**Product:** a four-axis SCARA robot arm for table-top assembly, without its control cabinet

**Who needs it, and why**
- A rental firm hires out assembly cells by the month. Each arm moves to a new plant several times a year, and is taught by people who are new to it.
- Volume: 2,000 a year.

**Work**
- Payload 7 kg; press force 150 N downward
- Reach 700 mm from the main axis, and in to 260 mm or less
- Vertical stroke 200 mm
- Tool speed at full reach at least 7.5 m/s; vertical speed at least 1.4 m/s
- Half a turn of a 0.1 kg m² load in 0.6 s
- Repeatability in the plane 0.05 mm
- Each swinging joint stops from full speed within 0.4 s

**Hard use**
- The load must not sink when power fails.
- Running into the end of travel at teaching speed (250 mm/s at the tool) does no damage.
- A damaged supply lead can be changed with the robot bolted down.
- The depot can change the main axis motor without taking the arm off its base.
- Mass at most 25 kg
- Dry indoor factories

**Must fit**
- Pedestal top 240 x 200 mm: four M8 on a 150 mm square, and two 6 mm pins 110 mm apart on the line of the front bolts
- Tools: Ø20 mm shaft end, 30 mm free, with a Ø14 mm bore
- Existing cabinet: 200 V servo drives, 24 V, stop circuit, two Ø12 mm leads
- For the customer's tool: 15 signal lines, one network line, two 6 mm air lines and one 4 mm, from the base to the outer arm

**Cost**
- Factory cost at most €4,500 without the cabinet

**Maker**
- A robot builder with its own machining, assembly and test shops. Its suppliers cover forging, extrusion, sheet metal, all common casting and moulding methods, printing, gears, electronics and harnesses.

# The design

**What the arm has to carry and stop**

The worst case is 7 kg at 700 mm. About the main axis J1 the payload has 7 × 0.7² = 3.4 kg m², and I estimate 3.1 for the arm itself: 6.5 in all. At rest the payload tilts the J1 bearing with 7 × 9.81 × 0.7 = 48 N m, and the arm adds about 55. The vertical axis J3 holds payload, quill and collars, about 7.6 kg or 75 N, and must press with 150 N.

**Layout: links, cables and quill**

| Choice | Taken | Rejected, and why |
|---|---|---|
| Links | 425 + 275 mm | 350 + 350: the payload's inertia about the elbow J2 rises from 0.53 to 0.86 kg m² |
| J2 motor | in the outer arm | in the base, with a long belt: it saves only 1.23 × 0.425² = 0.22 kg m² |
| Lines past the joints | one outside conduit | hollow joints: motors set aside, with extra transmissions, which add cost |
| Lift and turn | one ball screw spline, two rotary nuts | separate screw and spline: a second shaft, and a bridge that takes the press force off-centre |
| J1 and J2 gears | strain wave | planetary: 3 arcmin of backlash is 0.6 mm at 700 mm |

J2 turns ±150°, which brings the tool in to 232 mm. At ±140° it would stop at 278 mm, outside the limit. The quill's end travels from 155 mm above the mounting face to 45 mm below it, which a pedestal allows.

**Two swinging joints with one motor type**

Both use a 400 W, 1.27 N m motor, which keeps the purchase list short.

| Axis | Reduction | Motor speed at full speed | Rated / peak | Needed |
|---|---|---|---|---|
| J1, 420°/s | 80:1 | 5,600 rpm | 76 / 178 N m | stop in 6.5 × 7.33 / 178 = 0.27 s |
| J2, 720°/s | 50:1 | 6,000 rpm | 33 / 73 N m | about 0.85 × 12.6 / 73 = 0.15 s |
| J3, 1.6 m/s | 1.5:1, 30 mm lead | 4,800 rpm | 170 / 500 N | 150 N |
| J4, 2,000°/s | 12.96:1 | 4,320 rpm | 3.7 / 11 N m | 0.1 × 35 + 75 × 0.03 / 2π = 3.9 N m |

Each reducer's crossed roller bearing carries the arm beyond it. Pilots centre the reducers and screws carry the torque by friction. At J1, twelve M4 at 4 kN give 12 × 4,000 × 0.15 × 0.051 = 367 N m against 178. The reducers' dowels only clock them.

Sixteen screws draw the J1 circular spline onto the base's deck. Only four also hold the motor flange. The other twelve still give 277 N m, so the arm stays fast when the drive comes out through the rear opening. A hatch under the base lets a straight driver reach the screws.

**Lifting and turning one quill**

With a 1:1 belt, the 200 W J3 motor would push with 0.64 × 2π / 0.03 × 0.85 = 114 N, too little. A 36:54 belt gives 171 N.

J4 needs 3.9 N m, as the screw's thrust also twists the quill. One 20:72 stage would reach only 11 / 3.6 = 3.1 N m even at peak. The whole 12.96:1 in one stage needs a 259-tooth pulley, 247 mm across, in an arm 130 mm wide. Two 20:72 stages in series fit.

The 1.3 N m brake on J3 holds 1.3 × 1.5 × 2π / 0.03 = 408 N. That alone is not enough: the load would screw the quill down through the held nut. So the J4 motor has a holding brake too.

**Castings, covers and small parts**

| Pieces | Material | Process |
|---|---|---|
| Base, inner link, arm frame | aluminium A356 | gravity die casting, milled, painted |
| Arm cover | PC-ABS | injection moulding |
| Spline cover, battery box and its cover | ABS | injection moulding |
| Motor flanges, bearing cartridge, pulley flanges | 6061-T6 | turned, anodised |
| Pulleys | 6061-T6 | toothed stock, turned, anodised |
| Nut plate | 6061-T6 | milled, anodised |
| Motor and intermediate plates | S235 | laser cut, tapped, zinc plated; J3 plate also bent and bored |
| Brackets, panels, bottom plate, end washers | DC01 | laser cut, bent where needed, zinc or powder coated |
| Gland plate | 5052-H32 | laser cut, tapped, left bare for earthing |
| Generator washers, sleeves, spacers, stop posts | free-cutting steel | turned |
| Intermediate shaft, brake hub | C45 | turned, keyed |
| Stop collars | stainless 303 | turned, slit |
| Buffers | TPU | sawn from tube |
| Gyroscope board | FR4 | surface mounted |

At 2,000 a year metal dies pay for themselves. They ask for 1.5° of draft or more on the ribs and bosses that the metal dies form, and 1.5 mm of stock on most machined faces. The castings weigh roughly 6 kg together. In iron with the same walls they would weigh 16 kg, and the robot 29.

The link is a closed box with 4.5 mm walls and a web. A sand core forms its hollow. Halfway along, 65 N m on a section modulus of about 22,000 mm³ gives 3 MPa, so stiffness matters more than strength. Its underside is faced first and is the datum for both reducer seats, which keeps the axes parallel. The J1 grease room is milled all over, so that no core sand reaches the teeth.

**Bought parts**

Motors, reducers, quill unit, brake, belts, 6001 bearings, seals, plugs and conduit fittings are bought.

**Lines that survive the swing**

The conduit swivels at both ends, so it is not wrung. Its loose lines twist by at most 254° over 0.9 m, and cable rated for 360° a metre allows 324°. Both supply leads, their glands and plugs form one set on the gland plate. Two screws free it, and it comes out through a window in the rear panel, where it is unplugged and its earth screw undone. Power and signal plugs differ in size and key. The user panel hangs on the cable bracket, so no line is fixed to the arm cover.

**Assembly and service**

1. Reducer into link, link onto base, then the J1 drive from behind.
2. J2 reducer, arm frame, J2 drive from above.
3. Spline nut, J4 motor and intermediate unit with both belts. A force gauge pulls each plate while it is screwed down, for the second belt first.
4. J3 drive with its belt, nut plate, screw nut and quill.
5. Gyroscope board, bracket, harness, covers, collars, rear panel and cable set.

To change the J1 motor, the depot bolts the foot to a stand, as the robot would tip over on a bare bench. The stand is a 10 mm steel plate with the pedestal's four M8 threads and a Ø120 mm window under the hatch. Its legs are bolted to the floor and leave 350 mm free below for the driver. The lines hang in the drive's way, so they are first unplugged, their earth screw in the base is undone, and they are lifted out of the deck with their conduit fitting.

**Check against the brief**

| Target | Verdict |
|---|---|
| 7 kg payload | drives suffice; J1 bearing's moment rating to be confirmed against about 103 N m at rest and up to 500 × 0.7 + 55 = 405 N m at J3's peak thrust, which must be limited if the rating is lower |
| Press 150 N | met, 170 N rated |
| Reach 700 mm, in to 260 mm | met, 700 and 232 mm |
| Stroke 200 mm | met |
| 7.5 m/s in the plane | met, 0.7 × 7.33 + 0.275 × 12.57 = 8.6 m/s |
| 1.4 m/s vertical | met, 1.6 m/s |
| Half turn in 0.6 s | met by calculation for single moves: 3.9 N m is within the 11 N m peak but above the 3.7 N m rated, so continuous work is to be tested |
| Repeatability 0.05 mm | to be tested |
| Stop within 0.4 s | to be tested; estimates 0.27 and 0.15 s singly. With both at full speed J1 needs (47.6 + 7 × 0.7 × 0.275 × 12.57) / 178 = 0.36 s plus the outer arm's share, to be worked out; past 0.4 s, J2's speed must come down |
| Load held without power | met once both brakes have closed: J3's holds 408 N against 75 N, J4's needs only 0.36 / 12.96 = 0.03 N m; the short drop before that is to be tested |
| End stops at 250 mm/s | to be tested; with the arm folded in, about ½ × 2 × 1.08² = 1.2 J at J1, plus the motor's push of up to 178 / 0.082 = 2,170 N |
| Lead changed in place | met |
| J1 motor changed, arm on | met, but the robot must come off its pedestal and onto the depot's stand |
| Moved to a new plant several times a year | missed until the robot has a carrying bracket, as it tips over once unbolted |
| 25 kg | met, 19 kg |
| Dry indoor factories | met; castings and sheet steel are coated, and dry air asks for no more |
| Pedestal, tool end, cabinet, user lines | met; foot 207 x 170 mm |
| €4,500 | not costed; quotes and shop times are to be added up before release; served by the outside conduit, shared motor type, dies and laser-cut plates |

Trade-offs that I accept:
- J4 has no hard stop; only the controller limits its turn. An overrun could wring the tool's own lines, so the rental firm is still to be asked.
- J2 runs at its motor's top speed.
- When J1 swings to 132°, the conduit's ends close from 540 to 358 mm and its arch rises, so it needs free headroom, whose height is still to be worked out.
- The elbow sweeps over the user's D-sub socket, which needs a side-entry hood at most 30 mm high.

To be changed before the robot's release, as the model below still lacks it:
- At J4's 11 N m peak the second belt carries 320 N against 200 N of preload, and the first 89 N against 80 N, so their slack sides go loose. The drive must be limited to below 200 × 0.0344 = 6.9 N m, which still covers the 3.9 needed. This needs a test.
- The J1 buffer cannot take a full-speed swing of ½ × 6.5 × 7.33² = 175 J, nor the J2 buffer its ½ × 0.85 × 12.57² = 67 J; the drives must stop that. In case a drive fails, each needs a crushable stop that stays whole at teaching speed, proven to take that energy and the motor's push; its size, and the swing it costs, are to be worked out.
- J1 and J2 have no holding brakes, and the stretched arm shifts the centre of mass by up to 55 / (19 × 9.81) = 0.3 m, while the foot ends 67 mm ahead of J1, so an unbolted robot tips over. It needs a carrying bracket that locks the folded arm and takes the weight from before the foot is unbolted until it is bolted down again. The folded pose, its centre of mass, and where the bracket grips the base and the arm are to be worked out.

design.py (build123d, millimetres) builds the pieces and their assembly, and ends with product, the parts list, where each made piece names the folder of its shop programs. Its other words: bodies: what moves as one, the first standing still; joins: how the copies of a body hold; joints: a tree, each at 0 in the pose drawn; flexible: thin and springy; couples: gears, screws, belts and cables; cables: drawn only; order: each copy with the way it comes from, and how far; show: about six seconds of the product at work; stands: false if it is held, hung or bolted down; mounted: what a wall, door or bench holds; in_place: wound, tied or threaded where it sits; yearly: how many are made in a year; spec: the ratings, loads, sizes and flows of such a product; aside: pushed off its place meanwhile; drives: what moves each axis; tools: tool points with their payload; unit: two parts of one bought reducer or screw. Part 1 of 4:

FILE: design.py
import functools
import math
from typing import NamedTuple

from build123d import *


# Base and link are drawn with x forward from J1, the outer arm with x forward from J2; z is the height above the mounting face.
LINK_1, LINK_2 = 425, 275
J1_RANGE, J2_RANGE, STROKE, J4_RANGE = 132, 150, 200, 360
J1_OVERRUN = 1
UP, DOWN, FORE, AFT = (0, 0, 1), (0, 0, -1), (1, 0, 0), (-1, 0, 0)
CENTRE = [(0, 0)]

# Shop allowances
DRAFT, STOCK, LEAD_IN, FIT, EDGE_BREAK = 1.5, 1.5, 0.5, 0.03, 0.4
PRESS = {15.5: 0.055, 28: 0.07, 46: 0.08, 64: 0.095}  # hub: interference, twice IT8
KEYWAY = {3: (1.8, 1.4), 4: (2.5, 1.8), 5: (3, 2.3)}  # DIN 6885 key: depth in the shaft and in the hub
PITCH = {3: 0.5, 4: 0.7, 5: 0.8, 6: 1, 8: 1.25, 10: 1, 12: 1, 14: 1, 16: 1, 20: 1.5, 36: 1.5}
CLEAR = {3: 3.4, 4: 4.5, 5: 5.5, 6: 6.6, 8: 9}
CLINCH_HOLE, INSERT_HOLE = {3: 4.2, 4: 5.4}, 5
DRILL_POINT = 140
SHEET, PLATE = 1.5, 5


class Holes(NamedTuple):
    """A set of like holes. kind: through, blind (ends in the drill's point), flat (counterbore) or ream; thread: tapped length at size d."""
    spots: list
    way: tuple
    d: float
    depth: float
    kind: str = "through"
    thread: float = 0


def holes(points, z, way, d, depth, kind="through", thread=0):
    return Holes([(x, y, z) for x, y in points], way, d, depth, kind, thread)


def tapped(points, z, way, d, length, through=False):
    return holes(points, z, way, d, length if through else round(length + 3 * PITCH[d], 1), "through" if through else "blind", length)


def polar(r, angles, at=(0, 0)):
    return [(at[0] + r * math.cos(math.radians(a)), at[1] + r * math.sin(math.radians(a))) for a in angles]


def bolt_circle(d, count, start=0, at=(0, 0)):
    return polar(d / 2, [start + 360 * k / count for k in range(count)], at)


def both_sides(*points):
    return [(x, side * y) for x, y in points for side in (1, -1)]


def shifted(points, x, y=0):
    return [(a + x, b + y) for a, b in points]


# AC servo motors with absolute encoders
class Servo(NamedTuple):
    frame: float
    stator: float
    encoder: float
    pilot: float
    bolts: float
    shaft: float
    shaft_length: float
    key: int
    key_length: float
    key_z: float


SERVO_400 = Servo(60, 76, 22, 50, 70, 14, 30, 5, 14, 22)
SERVO_200 = Servo(60, 54, 22, 50, 70, 11, 30, 4, 20, 17)
SERVO_100 = Servo(40, 78, 20, 30, 46, 8, 25, 3, 14, 16)  # with a brake, or the load would screw the quill down through its held screw nut
SERVO_FLANGE, SERVO_PILOT, SHAFT_SHOULDER, SHAFT_FLAT = 6, 3, 3.5, 0.5
SOCKET_W, SOCKET_OUT, SOCKET_H = 16, 11, 13


# Hat-type strain wave reducers with crossed roller bearing
class Reducer(NamedTuple):
    ratio: int
    outer: float
    height: float
    ring: float
    race: float
    spline: float
    teeth: float
    screw: int
    ring_bolts: float
    spline_bolts: float
    spline_seal: float
    brim_seal: float
    bore: float
    flange: float


J1 = Reducer(80, 110, 34, 25.5, 88, 85, 63.4, 4, 102, 77, 67, 91, 64, 90)
J2 = Reducer(50, 90, 28.5, 19, 73, 70, 51, 3, 84, 62, 54, 75, 53, 80)
RING_SCREWS, SPLINE_HOLES, BRIM, CORD, GROOVE_W, GROOVE_DEPTH = 12, 16, 3.5, 1.5, 2.1, 1.15
RING_DOWEL_AT, SPLINE_DOWEL_AT, DOWEL_L = 105, 90, 10
RING_DOWEL_DEPTH, SPLINE_DOWEL_DEPTH, DOWEL_ROOM = 7.5, 6, 0.1  # pilots centre a reducer and screws carry the torque; the dowels in its outer ring and its circular spline only clock it
FLANGE_T, DECK_T, SPIGOT = 8, 9, 7
FLANGE_SEAL, FLANGE_SEAL_Z, MOTOR_SEAL, SEAL_LEAD_IN = {J1: 61, J2: 50}, 11.5, 54, 1
SPLINE_FACE = FLANGE_T + DECK_T
WASHER_D, WASHER_T, WASHER_BOLTS = 30, 3, 22
J1_SEAT_Z, J2_SEAT_Z = 168, 230
J1_BRIM_Z, J2_BRIM_Z = J1_SEAT_Z + J1.height, J2_SEAT_Z - J2.height


def spline_bolts(reducer):
    return bolt_circle(reducer.spline_bolts, SPLINE_HOLES, 180 / SPLINE_HOLES)


# All sixteen screws draw the J1 circular spline onto the base's deck. Only the four beside the motor also hold its flange, so that the arm stays fast when the drive comes out.
J1_FLANGE_BOLTS = [(x, y) for x, y in spline_bolts(J1) if abs(x) < SERVO_400.frame / 4]
J1_DECK_BOLTS, HEAD_WINDOW = [p for p in spline_bolts(J1) if p not in J1_FLANGE_BOLTS], 8

# At J2 the motor covers all sixteen, so their heads lie in pockets of the flange, which has four screws of its own beside the motor.
# Motor, flange and wave generator go in as one: the generator, 50.2 over its major axis, passes only the frame's 53 bore. A flat lets the flange pass the J4 plate.
J2_FLANGE_BOLTS = polar(37, (67.5, 112.5, -112.5, -67.5))
HEAD_POCKET, HEAD_POCKET_DEPTH, J2_FLANGE_FLAT, J2_FLANGE_BORE, PILOT_DEPTH = 6.5, 3.5, 35, 44, 4


# Stop posts of J1 and J2: each stands in a socket, and its lip carries the buffer
class StopPost(NamedTuple):
    d: float
    lip_d: float
    lip: float
    low: float
    face: float
    screw: int
    sink_d: float
    sink: float


# The J1 buffer stops the arm from teaching speed. After 2 mm the lip meets the stop screw and takes the rest: the buffer isn't crushed, and the link is still 3.5 short of the conduit's fitting.
J1_POST = StopPost(13, 16, 1, 167.5, 172.5, 5, 9, 6)
J2_POST = StopPost(14, 17, 1.5, 207.5, 231, 6, 10.5, 7)
STOP_SOCKET = 8

# Base
BASE_FRONT, BASE_REAR, BASE_HALF, BASE_TOP, BASE_CORNER, BASE_EDGE = 62, -140, 62, 166, 45, 2.5
BASE_WALL, BASE_FLOOR, BASE_DECK = 5.5, 8.5, 158
BAND_Z, BAND_SAG, BAND_REAR_Z, BAND_STEP = 125, 6, 105, 11
WAIST_FRONT, WAIST_HALF, ANKLE_FRONT, ANKLE_HALF = 56.5, 59.5, 60, 61.5
FOOT_FRONT, FOOT_HALF, FOOT_T, FOOT_CORNER, FOOT_CHAMFER, FOOT_BLEND = 67, 85, 10, 15, 12, 2
FOOT_BOLT_X, FOOT_SQUARE, FOOT_SPOT, FOOT_SPOT_Z = 45, 150, 22, 8
RELIEF_HALF, RELIEF = 60, 2
RELIEF_BREAK_HALF = RELIEF_HALF - 3  # the relief's ends are broken as far as a chamfer mill clears the soles
LOCATE_Y, LOCATE_D, LOCATE_SLOT = 55, 6, 5
BASE_RING_D, BASE_RING_Z = 120, 171
HATCH_D, HATCH_SEAT, HATCH_Z, HATCH_BOLTS, HATCH_BOSS_Z = 96, 116, 5, 106, 14
RAIL_Y, RAIL_Z, STOP_PAD_Y, STOP_PAD_X = 44, 151, 39, (-78, -56)
STOP_R, BUFFER_D, STOP_HEAD, BASE_STOP_SINK = 82, 20, 13, 2
STOP_ANGLE = J1_RANGE + J1_OVERRUN + 2 * math.degrees(math.asin((BUFFER_D + STOP_HEAD) / 4 / STOP_R))
BASE_STOPS = polar(STOP_R, (STOP_ANGLE, -STOP_ANGLE))
CONDUIT_X, CONDUIT_D, CONDUIT_THREAD, CONDUIT_BORE, CONDUIT_APEX = -115, 31, 36, 28, (175, 583.5)
FITTING_RING, FITTING_HEX, FITTING_HEX_H, FITTING_NECK, BASE_THREAD_L = 47, 46, 5, 44, 14
CONDUIT_HOLE, LOCK_NUT_AF, LOCK_NUT_T, LOCK_NUT_SEAT, LOCK_NUT_Z = 36.5, 41, 4.5, 52, BASE_DECK + STOCK
FOOT_BOLTS = both_sides((FOOT_BOLT_X, FOOT_SQUARE / 2), (FOOT_BOLT_X - FOOT_SQUARE, FOOT_SQUARE / 2))
HATCH_SCREWS = bolt_circle(HATCH_BOLTS, 4, 45)
MARK_W, MARK_H, MARK_DEPTH = 4, 4, 2
BASE_EARTH, ARM_EARTH, PANEL_EARTH_X, GLAND_EARTH_DEPTH = (CONDUIT_X, 0), (8, 328), 48, 24
TERMINAL_T, TERMINAL_L, TERMINAL_H = 0.8, 14, 4

# The lines in the conduit, whose bore is 28: diameter, and place inward and aside of its middle
LINES = {"power": (9, 7, 4.5), "signal": (7, 7.5, -5), "user": (5.5, -1, 9), "network": (5.5, -8, -4.5), "blue": (6, -8, 4.5), "grey": (6, -1, -9), "thin": (4, 0, 0)}
GROMMET_H, GROMMET_GRIP = 6, 0.6

# Rear panel, seen from behind: across to the right, and height
PANEL_HALF, PANEL_LOW, PANEL_HIGH = 58.5, 3.5, 162.5
PANEL_SCREWS = [(p, q) for p in (-53, 53) for q in (9.5, 156.5)]
REAR_RJ45, REAR_DSUB = (-39, 135), (-10, 135)
REAR_AIR = {"blue": (-39, 94), "grey": (-10, 94), "thin": (-24.5, 110.5)}
LID_AT, LID_W, LID_H, LID_T = (28, 117.5), 45, 67, 2
LID_SCREWS = shifted([(18, 29), (-18, -29)], *LID_AT)
BOX_BAYS, BOX_DEPTH, BOX_WALL, BOX_TAPER, BOX_BLEND = [(15, 55), (35, 36)], 15, 2, 0.5, 1  # the cell's bay, and across it one for two fingers and the plug
CELL_D, CELL_L = 14.5, 53  # ER14505 in its sleeve, with tabs
CELL_SOCKET_AT, CELL_SOCKET, CELL_SOCKET_Z = (12.5, -10), (6, 9), (-21, -3)
GLAND_PLATE_AT, GLAND_PLATE_W, GLAND_PLATE_H, GLAND_PLATE_T = (0, 44), 68, 70, 5
GLAND_P, GLAND_THREAD, GLAND_THREAD_L, CABLE_D = 11.5, 20, 8, 12
GLAND_WINDOW_AT, GLAND_WINDOW, GLAND_WINDOW_R = (-1, 44), (52, 55), 6  # the plugs come out through it on their bracket
GLANDS = [(GLAND_P, 60), (GLAND_P, 28)]
GLAND_PLATE_SCREWS = shifted([(29, 30), (-29, -30)], *GLAND_PLATE_AT)
PLUG_BRACKET_SCREWS = [(-20, 47 + 16.5 * k) for k in (-1, 0, 1)]
BASE_PLUG_X, BASE_PLUG_P = -100, 0.5
PLUG_BRACKET_H, PLUG_BRACKET_FOOT, PLUG_BRACKET_LEG, PLUG_SCREW_GAP = 48, 25, 58, 24
RJ45_W, RJ45_BODY, RJ45_EARS = 24, 18, 29
DSUB_L, DSUB_W, DSUB_EARS, DSUB_BODY, DSUB_CUT = 39, 12.5, 33.3, (27.5, 10.7), (28.8, 11.4)  # IEC 60807-3 shell size 2, mounted from behind the panel
AIR_THREAD, LAMP_THREAD, BUTTON_THREAD = {6: 14, 4: 12}, 16, 12


# Power and signal plugs differ in size, pitch and key, so that none fits another's mate; each passes the 34.4 bore of an M36 nut
class Plug(NamedTuple):
    high: float
    wide: float


BASE_PLUG, ARM_PLUG, SIGNAL_PLUG, PLUG_L = Plug(20, 22), Plug(20, 16), Plug(14, 18), 38

# Inner link: half-widths, and the height of its crowned top
LINK_LOW, LINK_EDGE, LINK_TOP_EDGE = J1_POST.face, 3, 2.5
LINK_WALL, LINK_WEB = 4.5, 4
LINK_PLAN = [(15, 62), (75, 55.5), (150, 51.5), (240, 48.5), (315, 47.2), (380, 49.3), (LINK_1, 51)]
LINK_RIDGE = [(-70, 222), (-35, 228.5), (0, 230.5), (70, 230), (200, 227), (340, 224), (LINK_1 + 60, 221)]
LINK_CROWN_R, LINK_BEVEL_Z, LINK_BEVEL, LINK_RIM_Z = 280, 209.5, 8, 225.5
POCKET_RELIEF, POCKET_PILOT = 2, 6
J1_GREASE_D, J1_GREASE_Z, J2_CORE_Z = 82, 220, 179
CUP_PLUG_D, CUP_PLUG_OVERSIZE, CUP_PLUG_H, CUP_PLUG_Z = 70, 0.2, 8, J2_BRIM_Z - 3  # it shuts the cored room under J2 and keeps the grease at the reducer

# Outer arm: half-outlines from nose to tail at the seam, at the cover's shoulder and at the frame's keel
SEAM_Z, TOP_Z, KEEL_Z, NOSE_Z = 288, 422.5, 231.5, 228.5
SEAM = [(327, 0), (324, 13), (317, 24.5), (306, 35.3), (292, 43.2), (275, 48.8), (228, 57.5), (183, 62), (138, 64.3), (84, 65), (40, 64), (0, 59), (-33, 46), (-58, 22)]
SHOULDER = [(324.5, 0), (321.6, 12.3), (314.9, 23), (304.2, 32.8), (290.6, 39.3), (273.8, 43), (227, 46), (183, 48), (138, 49), (84, 49.5), (42, 48.5), (7, 44.5), (-17, 36), (-33.5, 20)]
KEEL = [(323.7, 0), (321, 12.2), (314.5, 23.2), (304.3, 33.4), (291, 41.1), (274.4, 45.4), (227, 48), (183, 48.5), (138, 49), (84, 49), (40, 49.2), (2, 49), (-28, 41), (-48.5, 19)]
TAIL_X, NOSE_X = SEAM[-1][0], SEAM[0][0]
COVER_WALL, COVER_LEAN, FRAME_WALL, FRAME_LEAN, TAIL_LEAN = 2.5, 0.05, 4.5, 0.06, 0.16
COVER_BLEND, LUG_BLEND, CUP_BLEND = 1.25, 0.6, 1  # inside corners of the two covers: half the wall, and a quarter at the lugs' roots
COVER_CREASE_Z, SHOULDER_Z, FRAME_CREASE_Z, KEEL_RISE = (374, 323), (421.5, 339), (248, 271), (60, 15)
CROWN_AT, CROWN_Z, CROWN_ALONG, CROWN_ACROSS = -25, 427.5, 740, 180
PLINTH_FRONT, PLINTH_REAR, PLINTH_HALF, PLINTH_LOW, PLINTH_FLARE, PLINTH_EDGE = 139, -10, 41.5, 403, (15, 8.5), 2
TURRET_D, TURRET_Z, TURRET_NECK_Z, TURRET_FOOT_D, TURRET_FOOT_Z, TURRET_LEAN, TURRET_BORE = 66, 395, 382.5, 81, 338, 4.5, 43
TURRET_BLEND, TURRET_EDGE, SHOULDER_EDGE, FRAME_FLOOR_BLEND, TAIL_BLEND, PLINTH_BLEND = 6, 1.5, 2, 3, 4, 3
WINDOW_FRONT, WINDOW_REAR, WINDOW_HALF, WINDOW_TAB = 134, -27, 35.5, 11
PANEL_Z, PANEL_SPLIT, TOP_PANEL_HALF = TOP_Z - COVER_WALL, 36, 38.5
BRACKET_TOP_SCREWS, USER_PANEL_SCREWS = both_sides((14, 31.5)), both_sides((89, 32.5)) + [(130, 0)]
PANEL_EAR_X, PANEL_EAR_H, PANEL_EAR_Z, PANEL_EAR_SCREWS, PANEL_RELIEF = (10, 58), 14, 408.5, (17, 30), 2  # two ears carry the user panel on the cable bracket
# The conduit's elbow swings over the top D-sub, so the user's plug there has a side-entry hood, 30 high at most, whose lead leaves forward.
TOP_RJ45, TOP_DSUB, TOP_LAMP, TOP_BUTTON = (85, -6), (59, 21.5), (50, 0), (26, -22)
TOP_AIR = {"blue": (111, 20), "grey": (111, -20), "thin": (113, 0)}
COVER_SCREWS, COVER_HOLE = both_sides((225, 48.5), (25, 52)), 4.8  # the pillars turn clear of the wall, and their wide holes let the cover find its place at the tail's ear
PILLAR_L, LUG_D, LUG_TOP, LUG_DRAFT, INSERT_L = (40, 40, 70, 70), 8.6, 58, 0.5, 8
SCOOP_D, SCOOP_Z, SCOOP_OUT, SCOOP_DRAFT, SCOOP_EDGE, COVER_SCREW_Z = 12, (262, 249), (3, 0.5), 1, 0.5, 274
TAIL_SCREW_Z, EARTH_SCREW_Z, EAR_Z, EAR_W = 301, 272, 309, 14
NOSE_BOSS_D, NOSE_BOSS_TOP, ELBOW_BOSS_D, ELBOW_BOSS_Z = 83, (49, 42.6, 246), 91, 226.5
PADS = [(LINK_2 - 81, 40, 233.5), (LINK_2 - 153, 41.5, 231)]
PAD_GAP, PAD_W = 20, 12
NOSE_HOLES = both_sides((LINK_2 + 35.5, 15))
J2_STOP_X, J2_STOP_Z = 128, J2_POST.face
STOP_BOSS_H = 24
POST_Z, POST_D, J4_POST_Z, IDLER_POST_Z = 294, 10, 264, 274  # both J4 plates lie below the J3 belt
BRACKET_HALF, BRACKET_FOOT, BRACKET_LIP = 40, 53, 20
BRACKET_REAR_EDGE, BRACKET_FRONT_EDGE = [(8, 400), (-6, 385)], [(PANEL_SPLIT, 335), (17, 310)]
BRACKET_TONGUE = [(-6, 35.5), (-18, 29.5), (-29, 16)]
LOOSE = 0.4  # play of a laser-cut hole
ELBOW_RISE, ELBOW_R, ELBOW_ANGLE, ELBOW_RUN, ELBOW_RING, FITTING_H, FITTING_THREAD_L, CAP_NUT_H = 19, 26, 45, 31, 49, 37, 10, 25
BRACKET_FEET = both_sides((0, 48.5), (12, 48.5))
ARM_PLUG_X, ARM_PLUG_Z = 15, 359

# Spline cover under the nose
CUP_FLAT, CUP_STEP_Z, CUP_STEP_D, CUP_NECK_D, CUP_LOW, CUP_WALL, CUP_SEAT, CUP_EDGE = 29, 213.5, 78, 48, 195, 2, 2.5, 1.5
CUP_SCREWS = polar(35, (80, 180, -80))

# Quill: ball screw spline 20 x 30 with two rotary nuts
QUILL_D, QUILL_BORE, QUILL_END, QUILL_L, LEAD = 20, 14, 155, 400, 30
TOOL_FLAT, TOOL_FLAT_Z, DIMPLE_D = 10, 15, 3
COLLAR_D, COLLAR_T, COLLAR_Z, COLLAR_SLIT, COLLAR_FLATS = 40, 10, 30, 1.5, 38
COLLAR_SCREW_X, COLLAR_SEAT_Y, COLLAR_THREAD_Y, COLLAR_NOTCH = 10.5, 9.5, -7, 4.2  # the clamp screw lies in a notch of the quill, so that the collar can't slide off
COLLAR_PLACES = ((COLLAR_Z, 90), (QUILL_L - COLLAR_T, 180))  # height on the quill, and turn
J3_BUFFER_D, J3_BUFFER_BORE, J3_BUFFER_L, J3_BUFFER_SINK = 34, 22, 11, 3


class RotaryNut(NamedTuple):
    seat: float
    flange: float
    bolts: float
    face: float
    ring: tuple
    nut: tuple


SPLINE_NUT = RotaryNut(56, 72, 64, 244, (229, 250), (213, 255))
SCREW_NUT = RotaryNut(62, 78, 70, 304, (295, 317), (282, 319))
NUT_D, NUT_FLANGE, NUT_BOLTS, NUT_SCREWS = 40, 6, 31, 6
NUT_PLATE_T = SCREW_NUT.face - POST_Z
NUT_PLATE_SCREWS, NUT_PLATE_DOWELS = both_sides((-32, 41), (-20, 41)) + [(43.5, 0)], both_sides((-26, 41))
NUT_DOWEL_FIT, NUT_SLOT_L = 3.02, 4  # the frame's dowels slide into a hole and a slot of the nut plate

# Toothed belts 3GT and their pulleys, which are turned from 3GT pulley stock
BELT_PITCH, BELT_BACK, PITCH_LINE = 3, 1.3, 0.38
FLANK_R, FLANK_OFFSET, ROOT_R, TIP_R = 1.52, 0.6, 0.85, 0.25  # the 3GT groove, 0.01 a side wider than the belt's tooth
MODULE = BELT_PITCH / math.pi
LIFT_TEETH, ROLL_TEETH = (36, 54), (20, 72)
LIFT_BELT, FIRST_BELT, SECOND_BELT = 450, 411, 312
LIFT_BAND, FIRST_BAND, SECOND_BAND = (283, 293), (244.5, 254.5), (256, 272)
RIM_T, RIM_SEAT = 1, 1.3
RIMS = {20: (15.5, 23), 36: (28, 38), 54: (46, 54), 72: (64, 71)}  # teeth: bore and outside of the flange


def tip_d(teeth):
    return round(teeth * MODULE - 2 * PITCH_LINE, 2)


def rim_seat(teeth):
    return RIMS[teeth][0] + PRESS[RIMS[teeth][0]]


def centres(length, teeth):
    """Distance between two pulleys for a belt of this pitch length."""
    free, step = length - BELT_PITCH * sum(teeth) / 2, MODULE * (teeth[1] - teeth[0]) / 2
    return round((free + math.sqrt(free ** 2 - 8 * step ** 2)) / 4, 1)


J3_X = LINK_2 - centres(LIFT_BELT, LIFT_TEETH)
IDLER_X = LINK_2 - centres(SECOND_BELT, ROLL_TEETH)
J4_X = IDLER_X - centres(FIRST_BELT, ROLL_TEETH)
J3_SLOTS, IDLER_SLOTS, J4_SLOTS, SLOT_TRAVEL = both_sides((-20, 45), (20, 45)), both_sides((-11, 44), (11, 44)), both_sides((-13, 30), (13, 30)), 4
J3_PLATE, IDLER_PLATE, J4_PLATE = (68, 104), (44, 102), (43, 73)
TENSION_EYES = both_sides((0, 29))  # in both J4 plates, for the hooks of the force gauge that sets their belts
TAB_Y, TAB_W, TAB_H, TAB_NECK, TENSION_Z, TENSION_X, TENSION_T = 45, 14, 25, 2, 312, 58, 9
TENSION_LUG = (TENSION_X + 3.5, TAB_Y + 1.5)
BRAKE_BOLTS, BRAKE_D, BRAKE_FLANGE_D, BRAKE_FLANGE, BRAKE_L, SPACER_D, SPACER_L = 59, 50, 68, 7, 22, 8, 14
BRAKE_SCREWS, BRAKE_DOWELS, BRAKE_DOWEL_L = bolt_circle(BRAKE_BOLTS, 3, 60), polar(BRAKE_BOLTS / 2, (120, -120)), 24
BRAKE_DOWEL_FIT, BRAKE_SLOT_L = 4.02, 5  # the brake's dowels slide into a hole and a slot
HUB_AF, HUB_D, HUB_L, HUB_END = 22, 28, 9, 21.7
BEARING_BORE, BEARING_D, BEARING_W = 12, 28, 8  # 6001
CARTRIDGE_D, CARTRIDGE_FLANGE_D, CARTRIDGE_FLANGE, CARTRIDGE_TOP, CARTRIDGE_LIP, LIP_D = 34, 52, 3, 311.5, 2, 24
CLIP_Z, CLIP_T, CLIP_GROOVE_D, CLIP_GROOVE_W = 308, 1.2, 29.4, 1.3  # DIN 472 for a 28 bore
CARTRIDGE_SCREWS, END_WASHER_T, END_WASHER_D, SLEEVE_D = both_sides((-17, 12.5), (17, 12.5)), 2, 16, 16
IDLER_HUB_Z, IDLER_JOURNAL, IDLER_COLLAR, IDLER_KEY, IDLER_KEY_L, SHAFT_SHORT = 247, 10, 15, 3, 20, 0.3
IDLER_ROOM_D, IDLER_ROOM_Z = 75, 242.5  # milled out of the pads' bosses, so that the intermediate pulley and its belt run clear wherever their plate stands in its slots
PULLEY_WEB, PULLEY_BORE, PULLEY_PILOT = 5, 22, 3

# Gyroscope board
BOARD_W, BOARD_L, BOARD_T, STANDOFF_L = 34, 72, 1.6, 40
BOARD_SCREWS, BOARD_PLUG = both_sides((-12, 31), (12, 31)), (0, -20)
BOARD_Z = IDLER_POST_Z + PLATE + STANDOFF_L

# Holes in the three castings
BASE_HOLES = {
    "foot": holes(FOOT_BOLTS, 0, UP, CLEAR[8], FOOT_T),
    "spot": holes(FOOT_BOLTS, FOOT_T + 1, DOWN, FOOT_SPOT, FOOT_T + 1 - FOOT_SPOT_Z, "flat"),
    "locate": holes([(FOOT_BOLT_X, LOCATE_Y)], RELIEF, UP, LOCATE_D, FOOT_T - RELIEF + 1, "ream"),
    "hatch": tapped(HATCH_SCREWS, HATCH_Z, UP, 3, 6),
    "spline": holes(spline_bolts(J1), J1_SEAT_Z, DOWN, CLEAR[4], DECK_T),
    "dowel": holes(polar(J1.spline_bolts / 2, [SPLINE_DOWEL_AT]), J1_SEAT_Z, DOWN, J1.screw + DOWEL_ROOM, DOWEL_L / 2, "ream"),
    "stop seat": holes(BASE_STOPS, BASE_TOP, DOWN, 14, BASE_STOP_SINK, "flat"),
    "stop": tapped(BASE_STOPS, BASE_TOP - BASE_STOP_SINK, DOWN, 8, BASE_TOP - BASE_STOP_SINK - RAIL_Z, True),
    "accessory": tapped(both_sides((-100, 50), (-120, 50)), BASE_TOP, DOWN, 4, 6),
    "conduit": holes([(CONDUIT_X, 0)], BASE_TOP, DOWN, CONDUIT_HOLE, BASE_TOP - BASE_DECK),
    "earth": tapped([BASE_EARTH], RELIEF, UP, 4, BASE_FLOOR - RELIEF, True),
    "panel": Holes([(BASE_REAR, -p, q) for p, q in PANEL_SCREWS], FORE, 4, 12, "blind", 9.5),
}
LINK_HOLES = {
    "J1 ring": tapped(bolt_circle(J1.ring_bolts, RING_SCREWS), J1_BRIM_Z, UP, 4, 11),
    "J1 dowel": holes(polar(J1.ring_bolts / 2, [RING_DOWEL_AT]), J1_BRIM_Z, UP, J1.screw + DOWEL_ROOM, DOWEL_L / 2, "ream"),
    "stop": tapped([(STOP_R, 0)], LINK_LOW + STOP_SOCKET, UP, J1_POST.screw, 10.5),
    "J2 ring": tapped(bolt_circle(J2.ring_bolts, RING_SCREWS, 0, (LINK_1, 0)), J2_BRIM_Z, DOWN, 3, 7),
    "J2 dowel": holes(polar(J2.ring_bolts / 2, [-RING_DOWEL_AT], (LINK_1, 0)), J2_BRIM_Z, DOWN, J2.screw + DOWEL_ROOM, DOWEL_L / 2, "ream"),
}
POSTS = BRACKET_FEET + shifted(J3_SLOTS, J3_X) + shifted(NUT_PLATE_SCREWS, LINK_2)
IDLER_POSTS, DOWEL_POSTS = shifted(IDLER_SLOTS, IDLER_X), shifted(NUT_PLATE_DOWELS, LINK_2)
TAIL_WAY = {"cover": (1, 0, -COVER_LEAN), "frame": (1, 0, TAIL_LEAN)}
TAIL_SCREW = (TAIL_X + COVER_LEAN * (TAIL_SCREW_Z - SEAM_Z), 0, TAIL_SCREW_Z)
EARTH_SCREW = (TAIL_X + TAIL_LEAN * (SEAM_Z - EARTH_SCREW_Z), 0, EARTH_SCREW_Z)
EAR_GAP = COVER_WALL + 0.3
FRAME_HOLES = {
    "spline": holes(spline_bolts(J2), J2_SEAT_Z, UP, CLEAR[3], DECK_T),
    "dowel": holes(polar(J2.spline_bolts / 2, [-SPLINE_DOWEL_AT]), J2_SEAT_Z, UP, J2.screw + DOWEL_ROOM, DOWEL_L / 2, "ream"),
    "flange": tapped(J2_FLANGE_BOLTS, J2_SEAT_Z + DECK_T, DOWN, 3, 7),
    "nut": tapped(bolt_circle(SPLINE_NUT.bolts, NUT_SCREWS, 30, (LINK_2, 0)), NOSE_Z, UP, 4, SPLINE_NUT.face - NOSE_Z, True),
    "cup": tapped(shifted(CUP_SCREWS, LINK_2), NOSE_Z, UP, 3, 7),
    "nose": tapped(NOSE_HOLES, NOSE_Z, UP, 4, 10),
    **{f"pad {k + 1}": tapped(both_sides((x - PAD_GAP / 2, y), (x + PAD_GAP / 2, y)), z, UP, 4, 10) for k, (x, y, z) in enumerate(PADS)},
    "stop": tapped([(J2_STOP_X, 0)], J2_STOP_Z + STOP_SOCKET, UP, J2_POST.screw, STOP_BOSS_H - STOP_SOCKET, True),
    "cover seat": holes(COVER_SCREWS, KEEL_Z, UP, 8, COVER_SCREW_Z - KEEL_Z, "flat"),
    "cover": holes(COVER_SCREWS, COVER_SCREW_Z, UP, COVER_HOLE, SEAM_Z - COVER_SCREW_Z),
    "posts": tapped(POSTS, POST_Z, DOWN, 4, 11),
    "J4 posts": tapped(shifted(J4_SLOTS, J4_X), J4_POST_Z, DOWN, 4, 9),
    "idler posts": tapped(IDLER_POSTS, IDLER_POST_Z, DOWN, 4, 9),
    "plate dowels": holes(DOWEL_POSTS, POST_Z, DOWN, 3, DOWEL_L / 2, "ream"),
    "tension": Holes([(TENSION_X, TAB_Y, TENSION_Z)], FORE, 5, TENSION_T + 1),
    "ear": Holes([(TAIL_SCREW[0] + EAR_GAP, 0, TAIL_SCREW_Z - EAR_GAP * COVER_LEAN)], TAIL_WAY["cover"], 4, 8.5, "through", 8.5),
    "earth": Holes([EARTH_SCREW], TAIL_WAY["frame"], 4, 11, "through", 11),
}


# Features that the pieces share; each works on the part that is being built
def disc(d, z0, z1, at=CENTRE, mode=Mode.ADD):
    with Locations(*[(x, y, (z0 + z1) / 2) for x, y in at]):
        Cylinder(d / 2, abs(z1 - z0), mode=mode)


def boss(d, top, root, at=CENTRE, mode=Mode.ADD, draft=DRAFT):
    """A round boss, d across at its top, that widens toward its root."""
    wide = d + 2 * abs(top - root) * math.tan(math.radians(draft))
    with Locations(*[(x, y, (top + root) / 2) for x, y in at]):
        Cone(*((wide / 2, d / 2) if top > root else (d / 2, wide / 2)), abs(top - root), mode=mode)


def block(x, y, z, mode=Mode.ADD):
    with Locations((sum(x) / 2, sum(y) / 2, sum(z) / 2)):
        Box(abs(x[1] - x[0]), abs(y[1] - y[0]), abs(z[1] - z[0]), mode=mode)


def turned(profile, mode=Mode.ADD, x=0):
    """Revolves a profile of (diameter, z) about the upright axis at x."""
    with BuildSketch(Plane.XZ) as section:
        Polygon(*[(x + d / 2, z) for d, z in profile], align=None)
    revolve(section.sketch, Axis((x, 0, 0), UP), mode=mode)


def hexagon(flats, z0, z1, mode=Mode.ADD, turn=0):
    with BuildSketch(Plane.XY.offset(z0)) as section:
        RegularPolygon(flats / 2, 6, major_radius=False, rotation=turn)
    extrude(section.sketch, z1 - z0, mode=mode)


def seat(spot, way):
    """The place of a screw whose head bears at spot and whose shank runs along way."""
    return Plane(spot, z_dir=-Vector(way)).location


def seats(points, z, way=DOWN):
    return [seat((x, y, z), way) for x, y in points]


def drill(*sets):
    tools = []
    for h in sets:
        bit = h.d - PITCH[h.d] if h.thread else h.d - 0.2 if h.kind == "ream" else h.d
        point = bit / 2 / math.tan(math.radians(DRILL_POINT / 2))
        if h.kind == "ream":
            floor = [(h.d, h.depth), (bit, h.depth), (bit, h.depth + 1), (0, h.depth + 1 + point)]
        elif h.kind == "blind":
            floor = [(h.d, h.thread), (bit, h.thread)] * bool(h.thread) + [(bit, h.depth), (0, h.depth + point)]
        else:
            floor = [(h.d, h.depth + (over := 0.5 * (h.kind == "through"))), (0, h.depth + over)]
        outline = Wire.make_polygon([(d / 2, 0, -z) for d, z in [(0, -0.5), (h.d, -0.5), *floor]])
        tool = Solid.revolve(Face(outline), 360, Axis.Z)
        tools += [tool.moved(seat(spot, h.way)) for spot in h.spots]
    add(tools, mode=Mode.SUBTRACT)


def female(*sets):
    """The threads of these tapped holes."""
    return [{"male": False, "d": h.d, "pitch": PITCH[h.d], "from": list(s), "to": list(Vector(s) + Vector(h.way).normalized() * h.thread)} for h in sets for s in h.spots]


def thread(d, z0, z1, male=True):
    return {"male": male, "d": d, "pitch": PITCH[d], "from": [0, 0, z0], "to": [0, 0, z1]}


def bore_profile(d, z0, z1, c=LEAD_IN):
    """A bore from z0 to z1 with a lead-in at both mouths."""
    c_z = math.copysign(c, z1 - z0)
    return [(d + 2 * c, z0), (d, z0 + c_z), (d, z1 - c_z), (d + 2 * c, z1)]


def rim_profile(d, z0, z1, c=LEAD_IN):
    """An outside diameter from z0 to z1 with both edges broken."""
    c_z = math.copysign(c, z1 - z0)
    return [(d - 2 * c, z0), (d, z0 + c_z), (d, z1 - c_z), (d - 2 * c, z1)]


def closed(profile):
    return [(0, profile[0][1]), *profile, (0, profile[-1][1])]


def seal_groove(bore, z, way):
    middle = bore + CORD
    turned([(middle - GROOVE_W, z), (middle + GROOVE_W, z), (middle + GROOVE_W, z + way * GROOVE_DEPTH), (middle - GROOVE_W, z + way * GROOVE_DEPTH)], Mode.SUBTRACT)


def post_socket(post, x):
    turned(closed([*bore_profile(post.d, post.face, post.face + STOP_SOCKET)[:2], (post.d, post.face + STOP_SOCKET)]), Mode.SUBTRACT, x)


def level_faces(part, z):
    return part.faces().filter_by(Plane.XY).filter_by_position(Axis.Z, z - 0.01, z + 0.01)


def break_rims(part, *levels):
    """Breaks the outer edge of each machined face at these heights."""
    chamfer([edge for z in levels for face in level_faces(part, z) for edge in face.outer_wire().edges()], EDGE_BREAK)


def countersink(d, z, way, at=CENTRE):
    """Breaks the mouth of a round recess at z; way: +1 if the recess goes up from there."""
    with Locations(*seats(at, z + way * 2 * EDGE_BREAK, (0, 0, way))):
        Cone(d / 2 - EDGE_BREAK, d / 2 + 2 * EDGE_BREAK, 3 * EDGE_BREAK, align=(Align.CENTER, Align.CENTER, Align.MIN), mode=Mode.SUBTRACT)


def zero_notch(d, z, depth):
    """A notch in the rim of a boss, which faces the inner link's mark when the joint is at zero."""
    with BuildSketch(Plane.XY.offset(z)) as notch:
        SlotCenterPoint((0, d / 2), (0, d / 2 - MARK_W), MARK_W)
    extrude(notch.sketch, depth, mode=Mode.SUBTRACT)


# Base
def base_ring(front, half, z, rear, wall, rear_half=None, rear_z=None):
    """One level of the base's body: square behind, rounded in front; its flanks may fall to rear_z."""
    r, x, y, back = BASE_CORNER - wall, front - BASE_CORNER, half - wall, (rear_half or half) - wall
    flanks = []
    for s in (1, -1):
        a, b = (rear, s * back, rear_z or z), (x, s * y, z)
        flanks += [Edge.make_three_point_arc(a, ((rear + x) / 2, s * (y + back) / 2, (z + rear_z) / 2 + BAND_SAG * 0.8), b) if rear_z else Edge.make_line(a, b),
                   Edge.make_three_point_arc(b, (x + r * math.sqrt(0.5), s * (y - r + r * math.sqrt(0.5)), z), (x + r, s * (y - r), z))]
    return Wire([*flanks[:2], Edge.make_line((x + r, y - r, z), (x + r, r - y, z)), flanks[3], flanks[2], Edge.make_line((rear, -back, rear_z or z), (rear, back, rear_z or z))])


def base_hull(wall, low, top, rear):
    return Solid.make_loft([base_ring(ANKLE_FRONT, ANKLE_HALF, low, rear, wall),
                            base_ring(WAIST_FRONT, WAIST_HALF, BAND_Z - BAND_STEP, rear, wall, ANKLE_HALF - 0.5, BAND_REAR_Z - BAND_STEP),
                            base_ring(BASE_FRONT, BASE_HALF, BAND_Z, rear, wall, None, BAND_REAR_Z),
                            base_ring(BASE_FRONT, BASE_HALF, top, rear, wall)], ruled=True)


@functools.cache
def base_outside():
    rear = BASE_REAR
    with BuildPart() as part:
        add(base_hull(0, FOOT_T / 2, BASE_TOP, rear))
        fillet(part.faces().sort_by(Axis.Z)[-1].edges().filter_by(lambda e: e.center().X > rear + 1), BASE_EDGE)
        with BuildSketch(Plane.XY.offset(-STOCK)) as plan:
            with Locations(((rear + FOOT_FRONT) / 2, 0)):
                Rectangle(FOOT_FRONT - rear, 2 * FOOT_HALF)
            fillet(plan.vertices().group_by(Axis.X)[-1], FOOT_CORNER)
            chamfer(plan.vertices().group_by(Axis.X)[0], FOOT_CHAMFER)
        foot = extrude(amount=FOOT_T + 2 * STOCK, mode=Mode.PRIVATE)
        for z, shrink in ((FOOT_T - 0.7, 0), (FOOT_T + 0.1, 30)):  # the foot's top falls outward, for the die's side draws
            with BuildSketch(Plane.XY.offset(z)):
                Polygon(*[(x, s * (FOOT_HALF + 1 - shrink)) for x, s in ((rear - 1, -1), (FOOT_FRONT + 1 - shrink, -1), (FOOT_FRONT + 1 - shrink, 1), (rear - 1, 1))], align=None)
        roof = loft(mode=Mode.PRIVATE)
        add(foot & roof.fuse(Solid.make_box(400, 400, 20, Plane((-200, -200, FOOT_T - 0.7 - 20)))))
        ankle = part.edges().filter_by_position(Axis.Z, FOOT_T - 1, FOOT_T + 1).filter_by_position(Axis.Y, -BASE_HALF, BASE_HALF).filter_by_position(Axis.X, rear + 1, ANKLE_FRONT + 0.5)
        fillet(ankle, FOOT_BLEND)
        boss(BASE_RING_D, BASE_RING_Z + STOCK, BASE_TOP - 4, draft=2)
    return part.part


@functools.cache
def base_room(print_length=1):
    """What the sand core forms, out to the end of its prints."""
    rear = BASE_REAR - print_length
    with BuildPart() as part:
        add(base_hull(BASE_WALL, BASE_FLOOR, BASE_DECK, BASE_REAR))
        fillet([e for f in (part.faces().sort_by(Axis.Z)[0], part.faces().sort_by(Axis.Z)[-1]) for e in f.edges() if e.center().X > BASE_REAR + 1], 3)
        for s in (1, -1):
            block((rear, STOP_PAD_X[0]), (s * RAIL_Y, s * BASE_HALF), (RAIL_Z, BASE_TOP), Mode.SUBTRACT)
            block(STOP_PAD_X, (s * STOP_PAD_Y, s * BASE_HALF), (RAIL_Z, BASE_TOP), Mode.SUBTRACT)
            block((rear, BASE_REAR + 17), (s * (PANEL_SCREWS[-1][0] - 6), s * BASE_HALF), (0, 16), Mode.SUBTRACT)
            disc(17, 0, HATCH_BOSS_Z, [(x, y) for x, y in HATCH_SCREWS if s * y > 0], Mode.SUBTRACT)
        extrude(part.faces().sort_by(Axis.X)[0], print_length)
        disc(HATCH_D - 2 * STOCK, -STOCK - print_length, HATCH_BOSS_Z + 2)
        disc(J1.bore - 2 * STOCK, BASE_DECK - 1, BASE_RING_Z + STOCK + print_length)
        disc(CONDUIT_THREAD - 5, BASE_DECK - 1, BASE_TOP + print_length, [(CONDUIT_X, 0)])
    return part.part


@functools.cache
def base_casting():
    with BuildPart() as part:
        add(base_outside())
        add(base_room(), mode=Mode.SUBTRACT)
    return part.part


def make_base():
    with BuildPart() as part:
        add(base_casting())
        split(bisect_by=Plane.XY)
        split(bisect_by=Plane.XY.offset(BASE_RING_Z), keep=Keep.BOTTOM)
        block((BASE_REAR - 1, FOOT_FRONT + 1), (-RELIEF_HALF, RELIEF_HALF), (0, RELIEF), Mode.SUBTRACT)
        break_rims(part, 0, BASE_RING_Z)
        with BuildSketch(Plane.XZ):
            with Locations((BASE_REAR, RELIEF), (FOOT_FRONT, RELIEF)):
                RegularPolygon(EDGE_BREAK, 4)
        extrude(amount=RELIEF_BREAK_HALF, both=True, mode=Mode.SUBTRACT)
        turned(closed([(HATCH_SEAT, 0), (HATCH_SEAT, HATCH_Z), (HATCH_D, HATCH_Z), (HATCH_D, HATCH_BOSS_Z + 1)]), Mode.SUBTRACT)
        underside = J1_SEAT_Z - DECK_T
        turned(closed([(J1.flange + 2, BASE_DECK - 1), (J1.flange + 2, underside), *bore_profile(J1.bore, underside, J1_SEAT_Z, SEAL_LEAD_IN)[:2], (J1.bore, J1_SEAT_Z),
                       (J1.spline, J1_SEAT_Z), *bore_profile(J1.spline, J1_SEAT_Z, BASE_RING_Z)[2:]]), Mode.SUBTRACT)
        with BuildSketch():
            with Locations((FOOT_BOLT_X, -LOCATE_Y)):
                SlotCenterToCenter(LOCATE_SLOT, LOCATE_D, rotation=90)
        extrude(amount=FOOT_T + 1, mode=Mode.SUBTRACT)
        disc(LOCK_NUT_SEAT, BASE_DECK - 1, LOCK_NUT_Z, [(CONDUIT_X, 0)], Mode.SUBTRACT)
        zero_notch(BASE_RING_D, BASE_RING_Z, -MARK_DEPTH)
        drill(*BASE_HOLES.values())
        countersink(HATCH_SEAT, RELIEF, 1)
        countersink(BASE_HOLES["stop seat"].d, BASE_TOP, -1, BASE_STOPS)
    return part.part


# Inner link
def link_ring(z, inset, bevel=0):
    plan, shoulder, elbow = [(x, y - inset) for x, y in LINK_PLAN], LINK_PLAN[0][1] - inset, LINK_PLAN[-1][1] - inset
    flanks = [Edge.make_spline([Vector(x, s * y, z) for x, y in plan], [Vector(FORE)] * 2) for s in (1, -1)]
    tail = Edge.make_ellipse(shoulder, shoulder - bevel, Plane((0, 0, z), x_dir=(0, 1, 0), z_dir=UP), 0, 180)
    lands = [Edge.make_line((0, s * shoulder, z), (plan[0][0], s * shoulder, z)) for s in (1, -1)]
    return Wire([lands[0], flanks[0], Edge.make_three_point_arc((LINK_1, elbow, z), (LINK_1 + elbow, 0, z), (LINK_1, -elbow, z)), flanks[1], lands[1], tail])


def link_crown(wall):
    """All that lies under the link's crowned top."""
    half, low, sections = 70, LINK_LOW - 10, []
    sag = LINK_CROWN_R - math.sqrt(LINK_CROWN_R ** 2 - half ** 2)
    for x, ridge in LINK_RIDGE:
        a, b = (x, -half, ridge - wall - sag), (x, half, ridge - wall - sag)
        sections.append(Wire([Edge.make_three_point_arc(a, (x, 0, ridge - wall), b), *Wire.make_polygon([b, (x, half, low), (x, -half, low), a], close=False).edges()]))
    return Solid.make_loft(sections)


LINK_PARTING, LINK_CAST_LOW = LINK_LOW + LINK_EDGE, LINK_LOW - STOCK  # the underside is faced: it is the datum of both reducer seats


@functools.cache
def link_outside():
    lean, top = math.tan(math.radians(DRAFT)), LINK_RIDGE[2][1] + 2
    with BuildPart() as under:
        add(link_crown(0))
        boss(2 * LINK_PLAN[-1][1] + 2, LINK_RIM_Z + STOCK, LINK_BEVEL_Z, [(LINK_1, 0)], draft=10)
    with BuildPart() as part:
        add(Solid.make_loft([link_ring(LINK_CAST_LOW, 0), link_ring(LINK_BEVEL_Z, 0), link_ring(top, lean * (top - LINK_BEVEL_Z), LINK_BEVEL)], ruled=True))
        add(under.part, mode=Mode.INTERSECT)
        crown = part.faces().sort_by(SortBy.AREA)[-2]
        fillet(crown.edges().filter_by(lambda e: e.center().X < LINK_PLAN[-2][0]), LINK_TOP_EDGE)
        fillet(part.faces().sort_by(Axis.Z)[0].edges(), LINK_PARTING - LINK_CAST_LOW)
    return part.part


@functools.cache
def link_room(print_length=1):
    """What the sand core forms: both reducer pockets, and two tunnels between them beside the web."""
    floor, shoulder, elbow = LINK_LOW + LINK_WALL, LINK_PLAN[0][1] - 1, LINK_PLAN[-1][1] - 1
    with BuildPart() as part:
        with BuildSketch(Plane.XY.offset(floor)) as plan:
            add(Face(link_ring(0, LINK_WALL)))
            Circle(shoulder, mode=Mode.SUBTRACT)
            with Locations((LINK_1, 0)):
                Circle(elbow, mode=Mode.SUBTRACT)
            fillet(plan.vertices(), 5)
            with Locations((LINK_1 / 2 + 5, 0)):
                SlotOverall(LINK_1 - 170, LINK_WEB, mode=Mode.SUBTRACT)
        extrude(amount=60)
        add(link_crown(LINK_WALL), mode=Mode.INTERSECT)
        fillet([e for face in part.faces().sort_by(Axis.Z)[::len(part.faces()) - 1] for e in face.edges()], 2)
        disc(22, LINK_LOW, LINK_LOW + 26, [(STOP_R, 0)], Mode.SUBTRACT)
        block((25, 67), (-28, 28), (floor + 2, J1_BRIM_Z - POCKET_PILOT - 1))
        block((LINK_1 - 60, LINK_1 - 30), (-24, 24), (J2_BRIM_Z + POCKET_PILOT, J2_BRIM_Z + 15))
        for x, z0, z1, z2, pocket, grease in ((0, LINK_CAST_LOW - print_length, J1_BRIM_Z - STOCK, J1_GREASE_Z - STOCK, J1_GREASE_D + 4, J1_GREASE_D - 2 * STOCK),
                                              (LINK_1, LINK_RIM_Z + STOCK + print_length, J2_BRIM_Z + STOCK, J2_CORE_Z, J2.outer, CUP_PLUG_D - 2 * STOCK)):
            corner = math.copysign(4, z2 - z1)
            turned(closed([(pocket - 2, z0), (pocket - 2, z1), (grease, z1), (grease - 1, z2 - corner), (grease - 9, z2)]), x=x)
    return part.part


@functools.cache
def link_casting():
    with BuildPart() as part:
        add(link_outside())
        add(link_room(), mode=Mode.SUBTRACT)
    return part.part

def make_inner_link():
    with BuildPart() as part:
        add(link_casting())
        split(bisect_by=Plane.XY.offset(LINK_LOW))
        for x, reducer, mouth, floor in ((0, J1, LINK_LOW - 1, J1_BRIM_Z), (LINK_1, J2, LINK_RIM_Z + 2 * STOCK, J2_BRIM_Z)):
            way, wide = math.copysign(1, floor - mouth), reducer.outer + POCKET_RELIEF
            step = floor - way * POCKET_PILOT
            turned(closed([(wide, mouth), (wide, step), (reducer.outer + 2 * LEAD_IN, step), (reducer.outer, step + way * LEAD_IN), (reducer.outer, floor)]), Mode.SUBTRACT, x)
        disc(J1_GREASE_D, J1_BRIM_Z, J1_GREASE_Z, mode=Mode.SUBTRACT)  # milled all over, so that no sand gets into the grease
        turned(closed([*bore_profile(CUP_PLUG_D, J2_BRIM_Z, 0)[:2], (CUP_PLUG_D, CUP_PLUG_Z - CUP_PLUG_H)]), Mode.SUBTRACT, LINK_1)
        disc(2 * LINK_PLAN[-1][1] + 12, LINK_RIM_Z, LINK_RIM_Z + 2 * STOCK, [(LINK_1, 0)], Mode.SUBTRACT)
        block((-MARK_W / 2, MARK_W / 2), (J1.outer / 2, BASE_HALF + 1), (LINK_LOW, LINK_LOW + MARK_H), Mode.SUBTRACT)  # zero marks
        block((LINK_1 - MARK_W / 2, LINK_1 + MARK_W / 2), (J2.outer / 2, BASE_HALF), (LINK_RIM_Z - MARK_H, LINK_RIM_Z), Mode.SUBTRACT)
        post_socket(J1_POST, STOP_R)
        drill(*LINK_HOLES.values())
    return part.part


# Outer arm: frame and cover
def inset(half, by):
    """A half-outline moved inward, by one size or by one for each point; its tail stays square to the arm."""
    path, out = [(half[1][0], -half[1][1]), *half, (2 * half[-1][0] - half[-2][0], 2 * half[-1][1] - half[-2][1])], []
    for k, (a, p, b) in enumerate(zip(path, path[1:], path[2:])):
        along = ((Vector(p) - Vector(a)).normalized() + (Vector(b) - Vector(p)).normalized()).normalized()
        g = by[k] if isinstance(by, list) else by
        out.append((p[0] + g, p[1] + g * (1 + along.Y) / along.X) if k == len(half) - 1 else (p[0] - along.Y * g, p[1] + along.X * g))
    return out


def arm_ring(half, z):
    """A closed line round the arm: one curve from tail to tail round the nose, blended into the flat tail."""
    side = [(x, y, z[k] if isinstance(z, list) else z) for k, (x, y) in enumerate(half)]
    run = [sum(math.dist(a, b) for a, b in zip(SEAM[:k], SEAM[1:])) for k in range(len(SEAM))]
    points = [Vector(x, -y, h) for x, y, h in side[:0:-1]] + [Vector(p) for p in side]
    curve = Edge.make_spline(points, parameters=[run[-1] - s for s in run[:0:-1]] + [run[-1] + s for s in run])
    flank = curve.trim(TAIL_BLEND / curve.length, 1 - TAIL_BLEND / curve.length)
    corners = [p + t * ((points[0].X - p.X) / t.X) for p, t in ((flank @ 1, flank % 1), (flank @ 0, flank % 0))]
    tail = Edge.make_line(corners[0] - Vector(0, TAIL_BLEND), corners[1] + Vector(0, TAIL_BLEND))
    return Wire([flank, Edge.make_bezier(flank @ 1, corners[0], tail @ 0), tail, Edge.make_bezier(tail @ 1, corners[1], flank @ 0)])


def sweep_z(half, heights, power=2):
    """Heights of a crease that is level at the tail and curves away to the nose."""
    return [heights[0] + (heights[1] - heights[0]) * ((x - half[-1][0]) / (half[0][0] - half[-1][0])) ** power for x, _ in half]


def arm_hull(seam, seam_z, crease, crease_z, edge, edge_z, end_z):
    """Wall from the seam to the crease, then the bevelled band, which runs on past its edge to be trimmed."""
    past = [(a + (a - c) * 0.15, b + (b - d) * 0.15) for (a, b), (c, d) in zip(edge, crease)]
    past_z = [h + (h - g) * 0.15 for h, g in zip(edge_z, crease_z)]
    return Solid.make_loft([arm_ring(seam, seam_z), arm_ring(crease, crease_z), arm_ring(past, past_z), arm_ring(inset(past, 0.5), end_z)], ruled=True)


def cover_hull(wall):
    crease_z = sweep_z(SEAM, COVER_CREASE_Z)
    crease = inset(SEAM, [(z - SEAM_Z) * COVER_LEAN + wall for z in crease_z])
    return arm_hull(inset(SEAM, wall), SEAM_Z, crease, crease_z, inset(SHOULDER, wall * 1.05), sweep_z(SHOULDER, SHOULDER_Z, 1.9), TOP_Z + 20)


@functools.cache
def cover_body(wall=0):
    """The cover as a solid, that much inside its skin."""
    with BuildPart() as part:
        crown = lambda: part.faces().filter_by(GeomType.TORUS).sort_by(SortBy.AREA)[-1]
        block((TAIL_X - 20, NOSE_X + 10), (-80, 80), (SEAM_Z - 10, TOP_Z + 30))
        with Locations(Pos(CROWN_AT, 0, CROWN_Z - CROWN_ALONG) * Rot(90, 0, 90)):
            Torus(CROWN_ALONG - CROWN_ACROSS, CROWN_ACROSS - wall, rotation=(0, 0, 90), mode=Mode.INTERSECT)
        for z, (ahead, aside) in ((TOP_Z + 0.1, (0, 0)), (PLINTH_LOW, PLINTH_FLARE)):
            front, half = PLINTH_FRONT + ahead - wall * 1.25, PLINTH_HALF + aside - wall * 1.1
            with BuildSketch(Plane.XY.offset(z)) as plan:
                rear = PLINTH_REAR + wall + ahead
                Polygon((rear, -half), (front, -half), (front, half), (rear, half), align=None)
                fillet(plan.vertices().group_by(Axis.X)[-1], half - 3)
                fillet(plan.vertices().group_by(Axis.X)[0], 20)
        plinth = loft(mode=Mode.PRIVATE)
        if wall:
            plinth = plinth.split(Plane.XY.offset(TOP_Z - wall), Keep.BOTTOM)
        add(plinth.fillet(COVER_BLEND if wall else PLINTH_EDGE, plinth.faces().sort_by(Axis.Z)[-1].edges()))
        if not wall:
            fillet(crown().inner_wires()[0].edges(), PLINTH_BLEND)
        add(cover_hull(wall), mode=Mode.INTERSECT)
        split(bisect_by=Plane.XY.offset(TOP_Z - wall), keep=Keep.BOTTOM)
        for z, d, lean in ((TURRET_Z - wall, TURRET_D - 0.6, 0), (TURRET_NECK_Z, TURRET_D, 0), (TURRET_FOOT_Z - wall, TURRET_FOOT_D, TURRET_LEAN)):
            with BuildSketch(Plane.XY.offset(z)):
                with Locations((LINK_2 + lean, 0)):
                    Circle(d / 2 - wall)
        loft(ruled=True)
        if not wall:
            fillet(crown().inner_wires()[0].edges(), TURRET_BLEND)
            fillet(part.faces().filter_by(Plane.XY).sort_by(Axis.X)[-1].edges(), TURRET_EDGE)
            fillet(crown().outer_wire().edges().sort_by(SortBy.LENGTH)[-1], SHOULDER_EDGE)
        elif wall == COVER_WALL:
            tail = level_faces(part, PANEL_Z).edges().filter_by(lambda e: e.center().X < 0)
            fillet([crown().outer_wire().edges().sort_by(SortBy.LENGTH)[-1], *tail, *level_faces(part, TURRET_Z - wall).edges()], COVER_BLEND)
    return part.part


def window_outline(grow=0):
    """The opening in the cover's top, round in front and half an ellipse behind."""
    half, front, rear = WINDOW_HALF + grow, WINDOW_FRONT + grow, WINDOW_REAR - grow
    with BuildSketch() as plan:
        with BuildLine():
            flank = Line((front - half, half), (10, half))
            EllipticalCenterArc((10, 0), 10 - rear, half, start_angle=90, arc_size=180)
            mirror(flank, Plane.XZ)
            ThreePointArc((front - half, -half), (front, 0), (front - half, half))
        make_face()
    return plan.sketch


@functools.cache
def cover_moulding():
    with BuildPart() as lugs:
        for (x, y), length in zip(COVER_SCREWS, PILLAR_L):
            with BuildSketch(Plane.XY.offset(SEAM_Z + length)):
                SlotCenterPoint((x, y + math.copysign(6, y)), (x, y), LUG_D)
            extrude(amount=LUG_TOP, taper=-LUG_DRAFT)
        add(cover_body(COVER_WALL / 2), mode=Mode.INTERSECT)
        for spot_xy, length in zip(COVER_SCREWS, PILLAR_L):
            disc(INSERT_HOLE, SEAM_Z + length, SEAM_Z + length + INSERT_L, [spot_xy], Mode.SUBTRACT)
            boss(INSERT_HOLE - 1, SEAM_Z + length + LUG_TOP, SEAM_Z + length + INSERT_L, [spot_xy], Mode.SUBTRACT, LUG_DRAFT)
    with BuildPart() as part:
        add(cover_body())
        add(cover_body(COVER_WALL), mode=Mode.SUBTRACT)
        add(lugs.part)
        fillet(part.edges(Select.NEW).filter_by(lambda e: not e.is_closed), LUG_BLEND)
        with BuildSketch(Plane.XY.offset(PANEL_Z - 0.5)):
            add(window_outline())
            with Locations(*BRACKET_TOP_SCREWS, *USER_PANEL_SCREWS):
                Circle(WINDOW_TAB / 2, mode=Mode.SUBTRACT)
        extrude(amount=2 * COVER_WALL, mode=Mode.SUBTRACT)
        disc(CLEAR[4], PANEL_Z - 0.5, TOP_Z, BRACKET_TOP_SCREWS + USER_PANEL_SCREWS, Mode.SUBTRACT)
        disc(TURRET_BORE, TURRET_NECK_Z, TURRET_Z, [(LINK_2, 0)], Mode.SUBTRACT)
    return part.part


COVER_TAIL_HOLE = Holes([TAIL_SCREW], TAIL_WAY["cover"], CLEAR[4], COVER_WALL)


def make_arm_cover():
    with BuildPart() as part:
        add(cover_moulding())
        drill(COVER_TAIL_HOLE)
    return part.part


def frame_hull(wall):
    crease_z = sweep_z(SEAM, FRAME_CREASE_Z, 2.4)
    leans = [FRAME_LEAN] * (len(SEAM) - 2) + [(FRAME_LEAN + TAIL_LEAN) / 2, TAIL_LEAN]
    crease = inset(SEAM, [(SEAM_Z - z) * lean + wall for z, lean in zip(crease_z, leans)])
    keel_z = [KEEL_Z + KEEL_RISE[1] * (max(x - KEEL_RISE[0], 0) / (NOSE_X - KEEL_RISE[0])) ** 2 + wall / 2 for x, _ in KEEL]
    return arm_hull(inset(SEAM, wall), SEAM_Z, crease, [z + wall / 3 for z in crease_z], inset(KEEL, wall), keel_z, ELBOW_BOSS_Z - 6)


def over_keel(wall):
    """All that lies above the frame's underside, which rises toward the nose."""
    low = KEEL_Z + wall
    with BuildPart() as part:
        with BuildSketch(Plane.XZ):
            with BuildLine():
                Polyline((NOSE_X, low + KEEL_RISE[1]), (NOSE_X + 5, low + KEEL_RISE[1]), (NOSE_X + 5, POST_Z), (TAIL_X - 5, POST_Z), (TAIL_X - 5, low), (KEEL_RISE[0], low))
                TangentArc((KEEL_RISE[0], low), (NOSE_X, low + KEEL_RISE[1]), tangent=(1, 0))
            make_face()
        extrude(amount=80, both=True)
    return part.part


def rib(a, b, width, top, root, mode=Mode.ADD):
    """A round-ended rib from a to b, that wide at its top, with draft."""
    with BuildSketch(Plane.XY.offset(top)) as plan:
        SlotCenterPoint(((a[0] + b[0]) / 2, (a[1] + b[1]) / 2), b, width)
    extrude(plan.sketch, root - top, taper=-DRAFT, mode=mode)
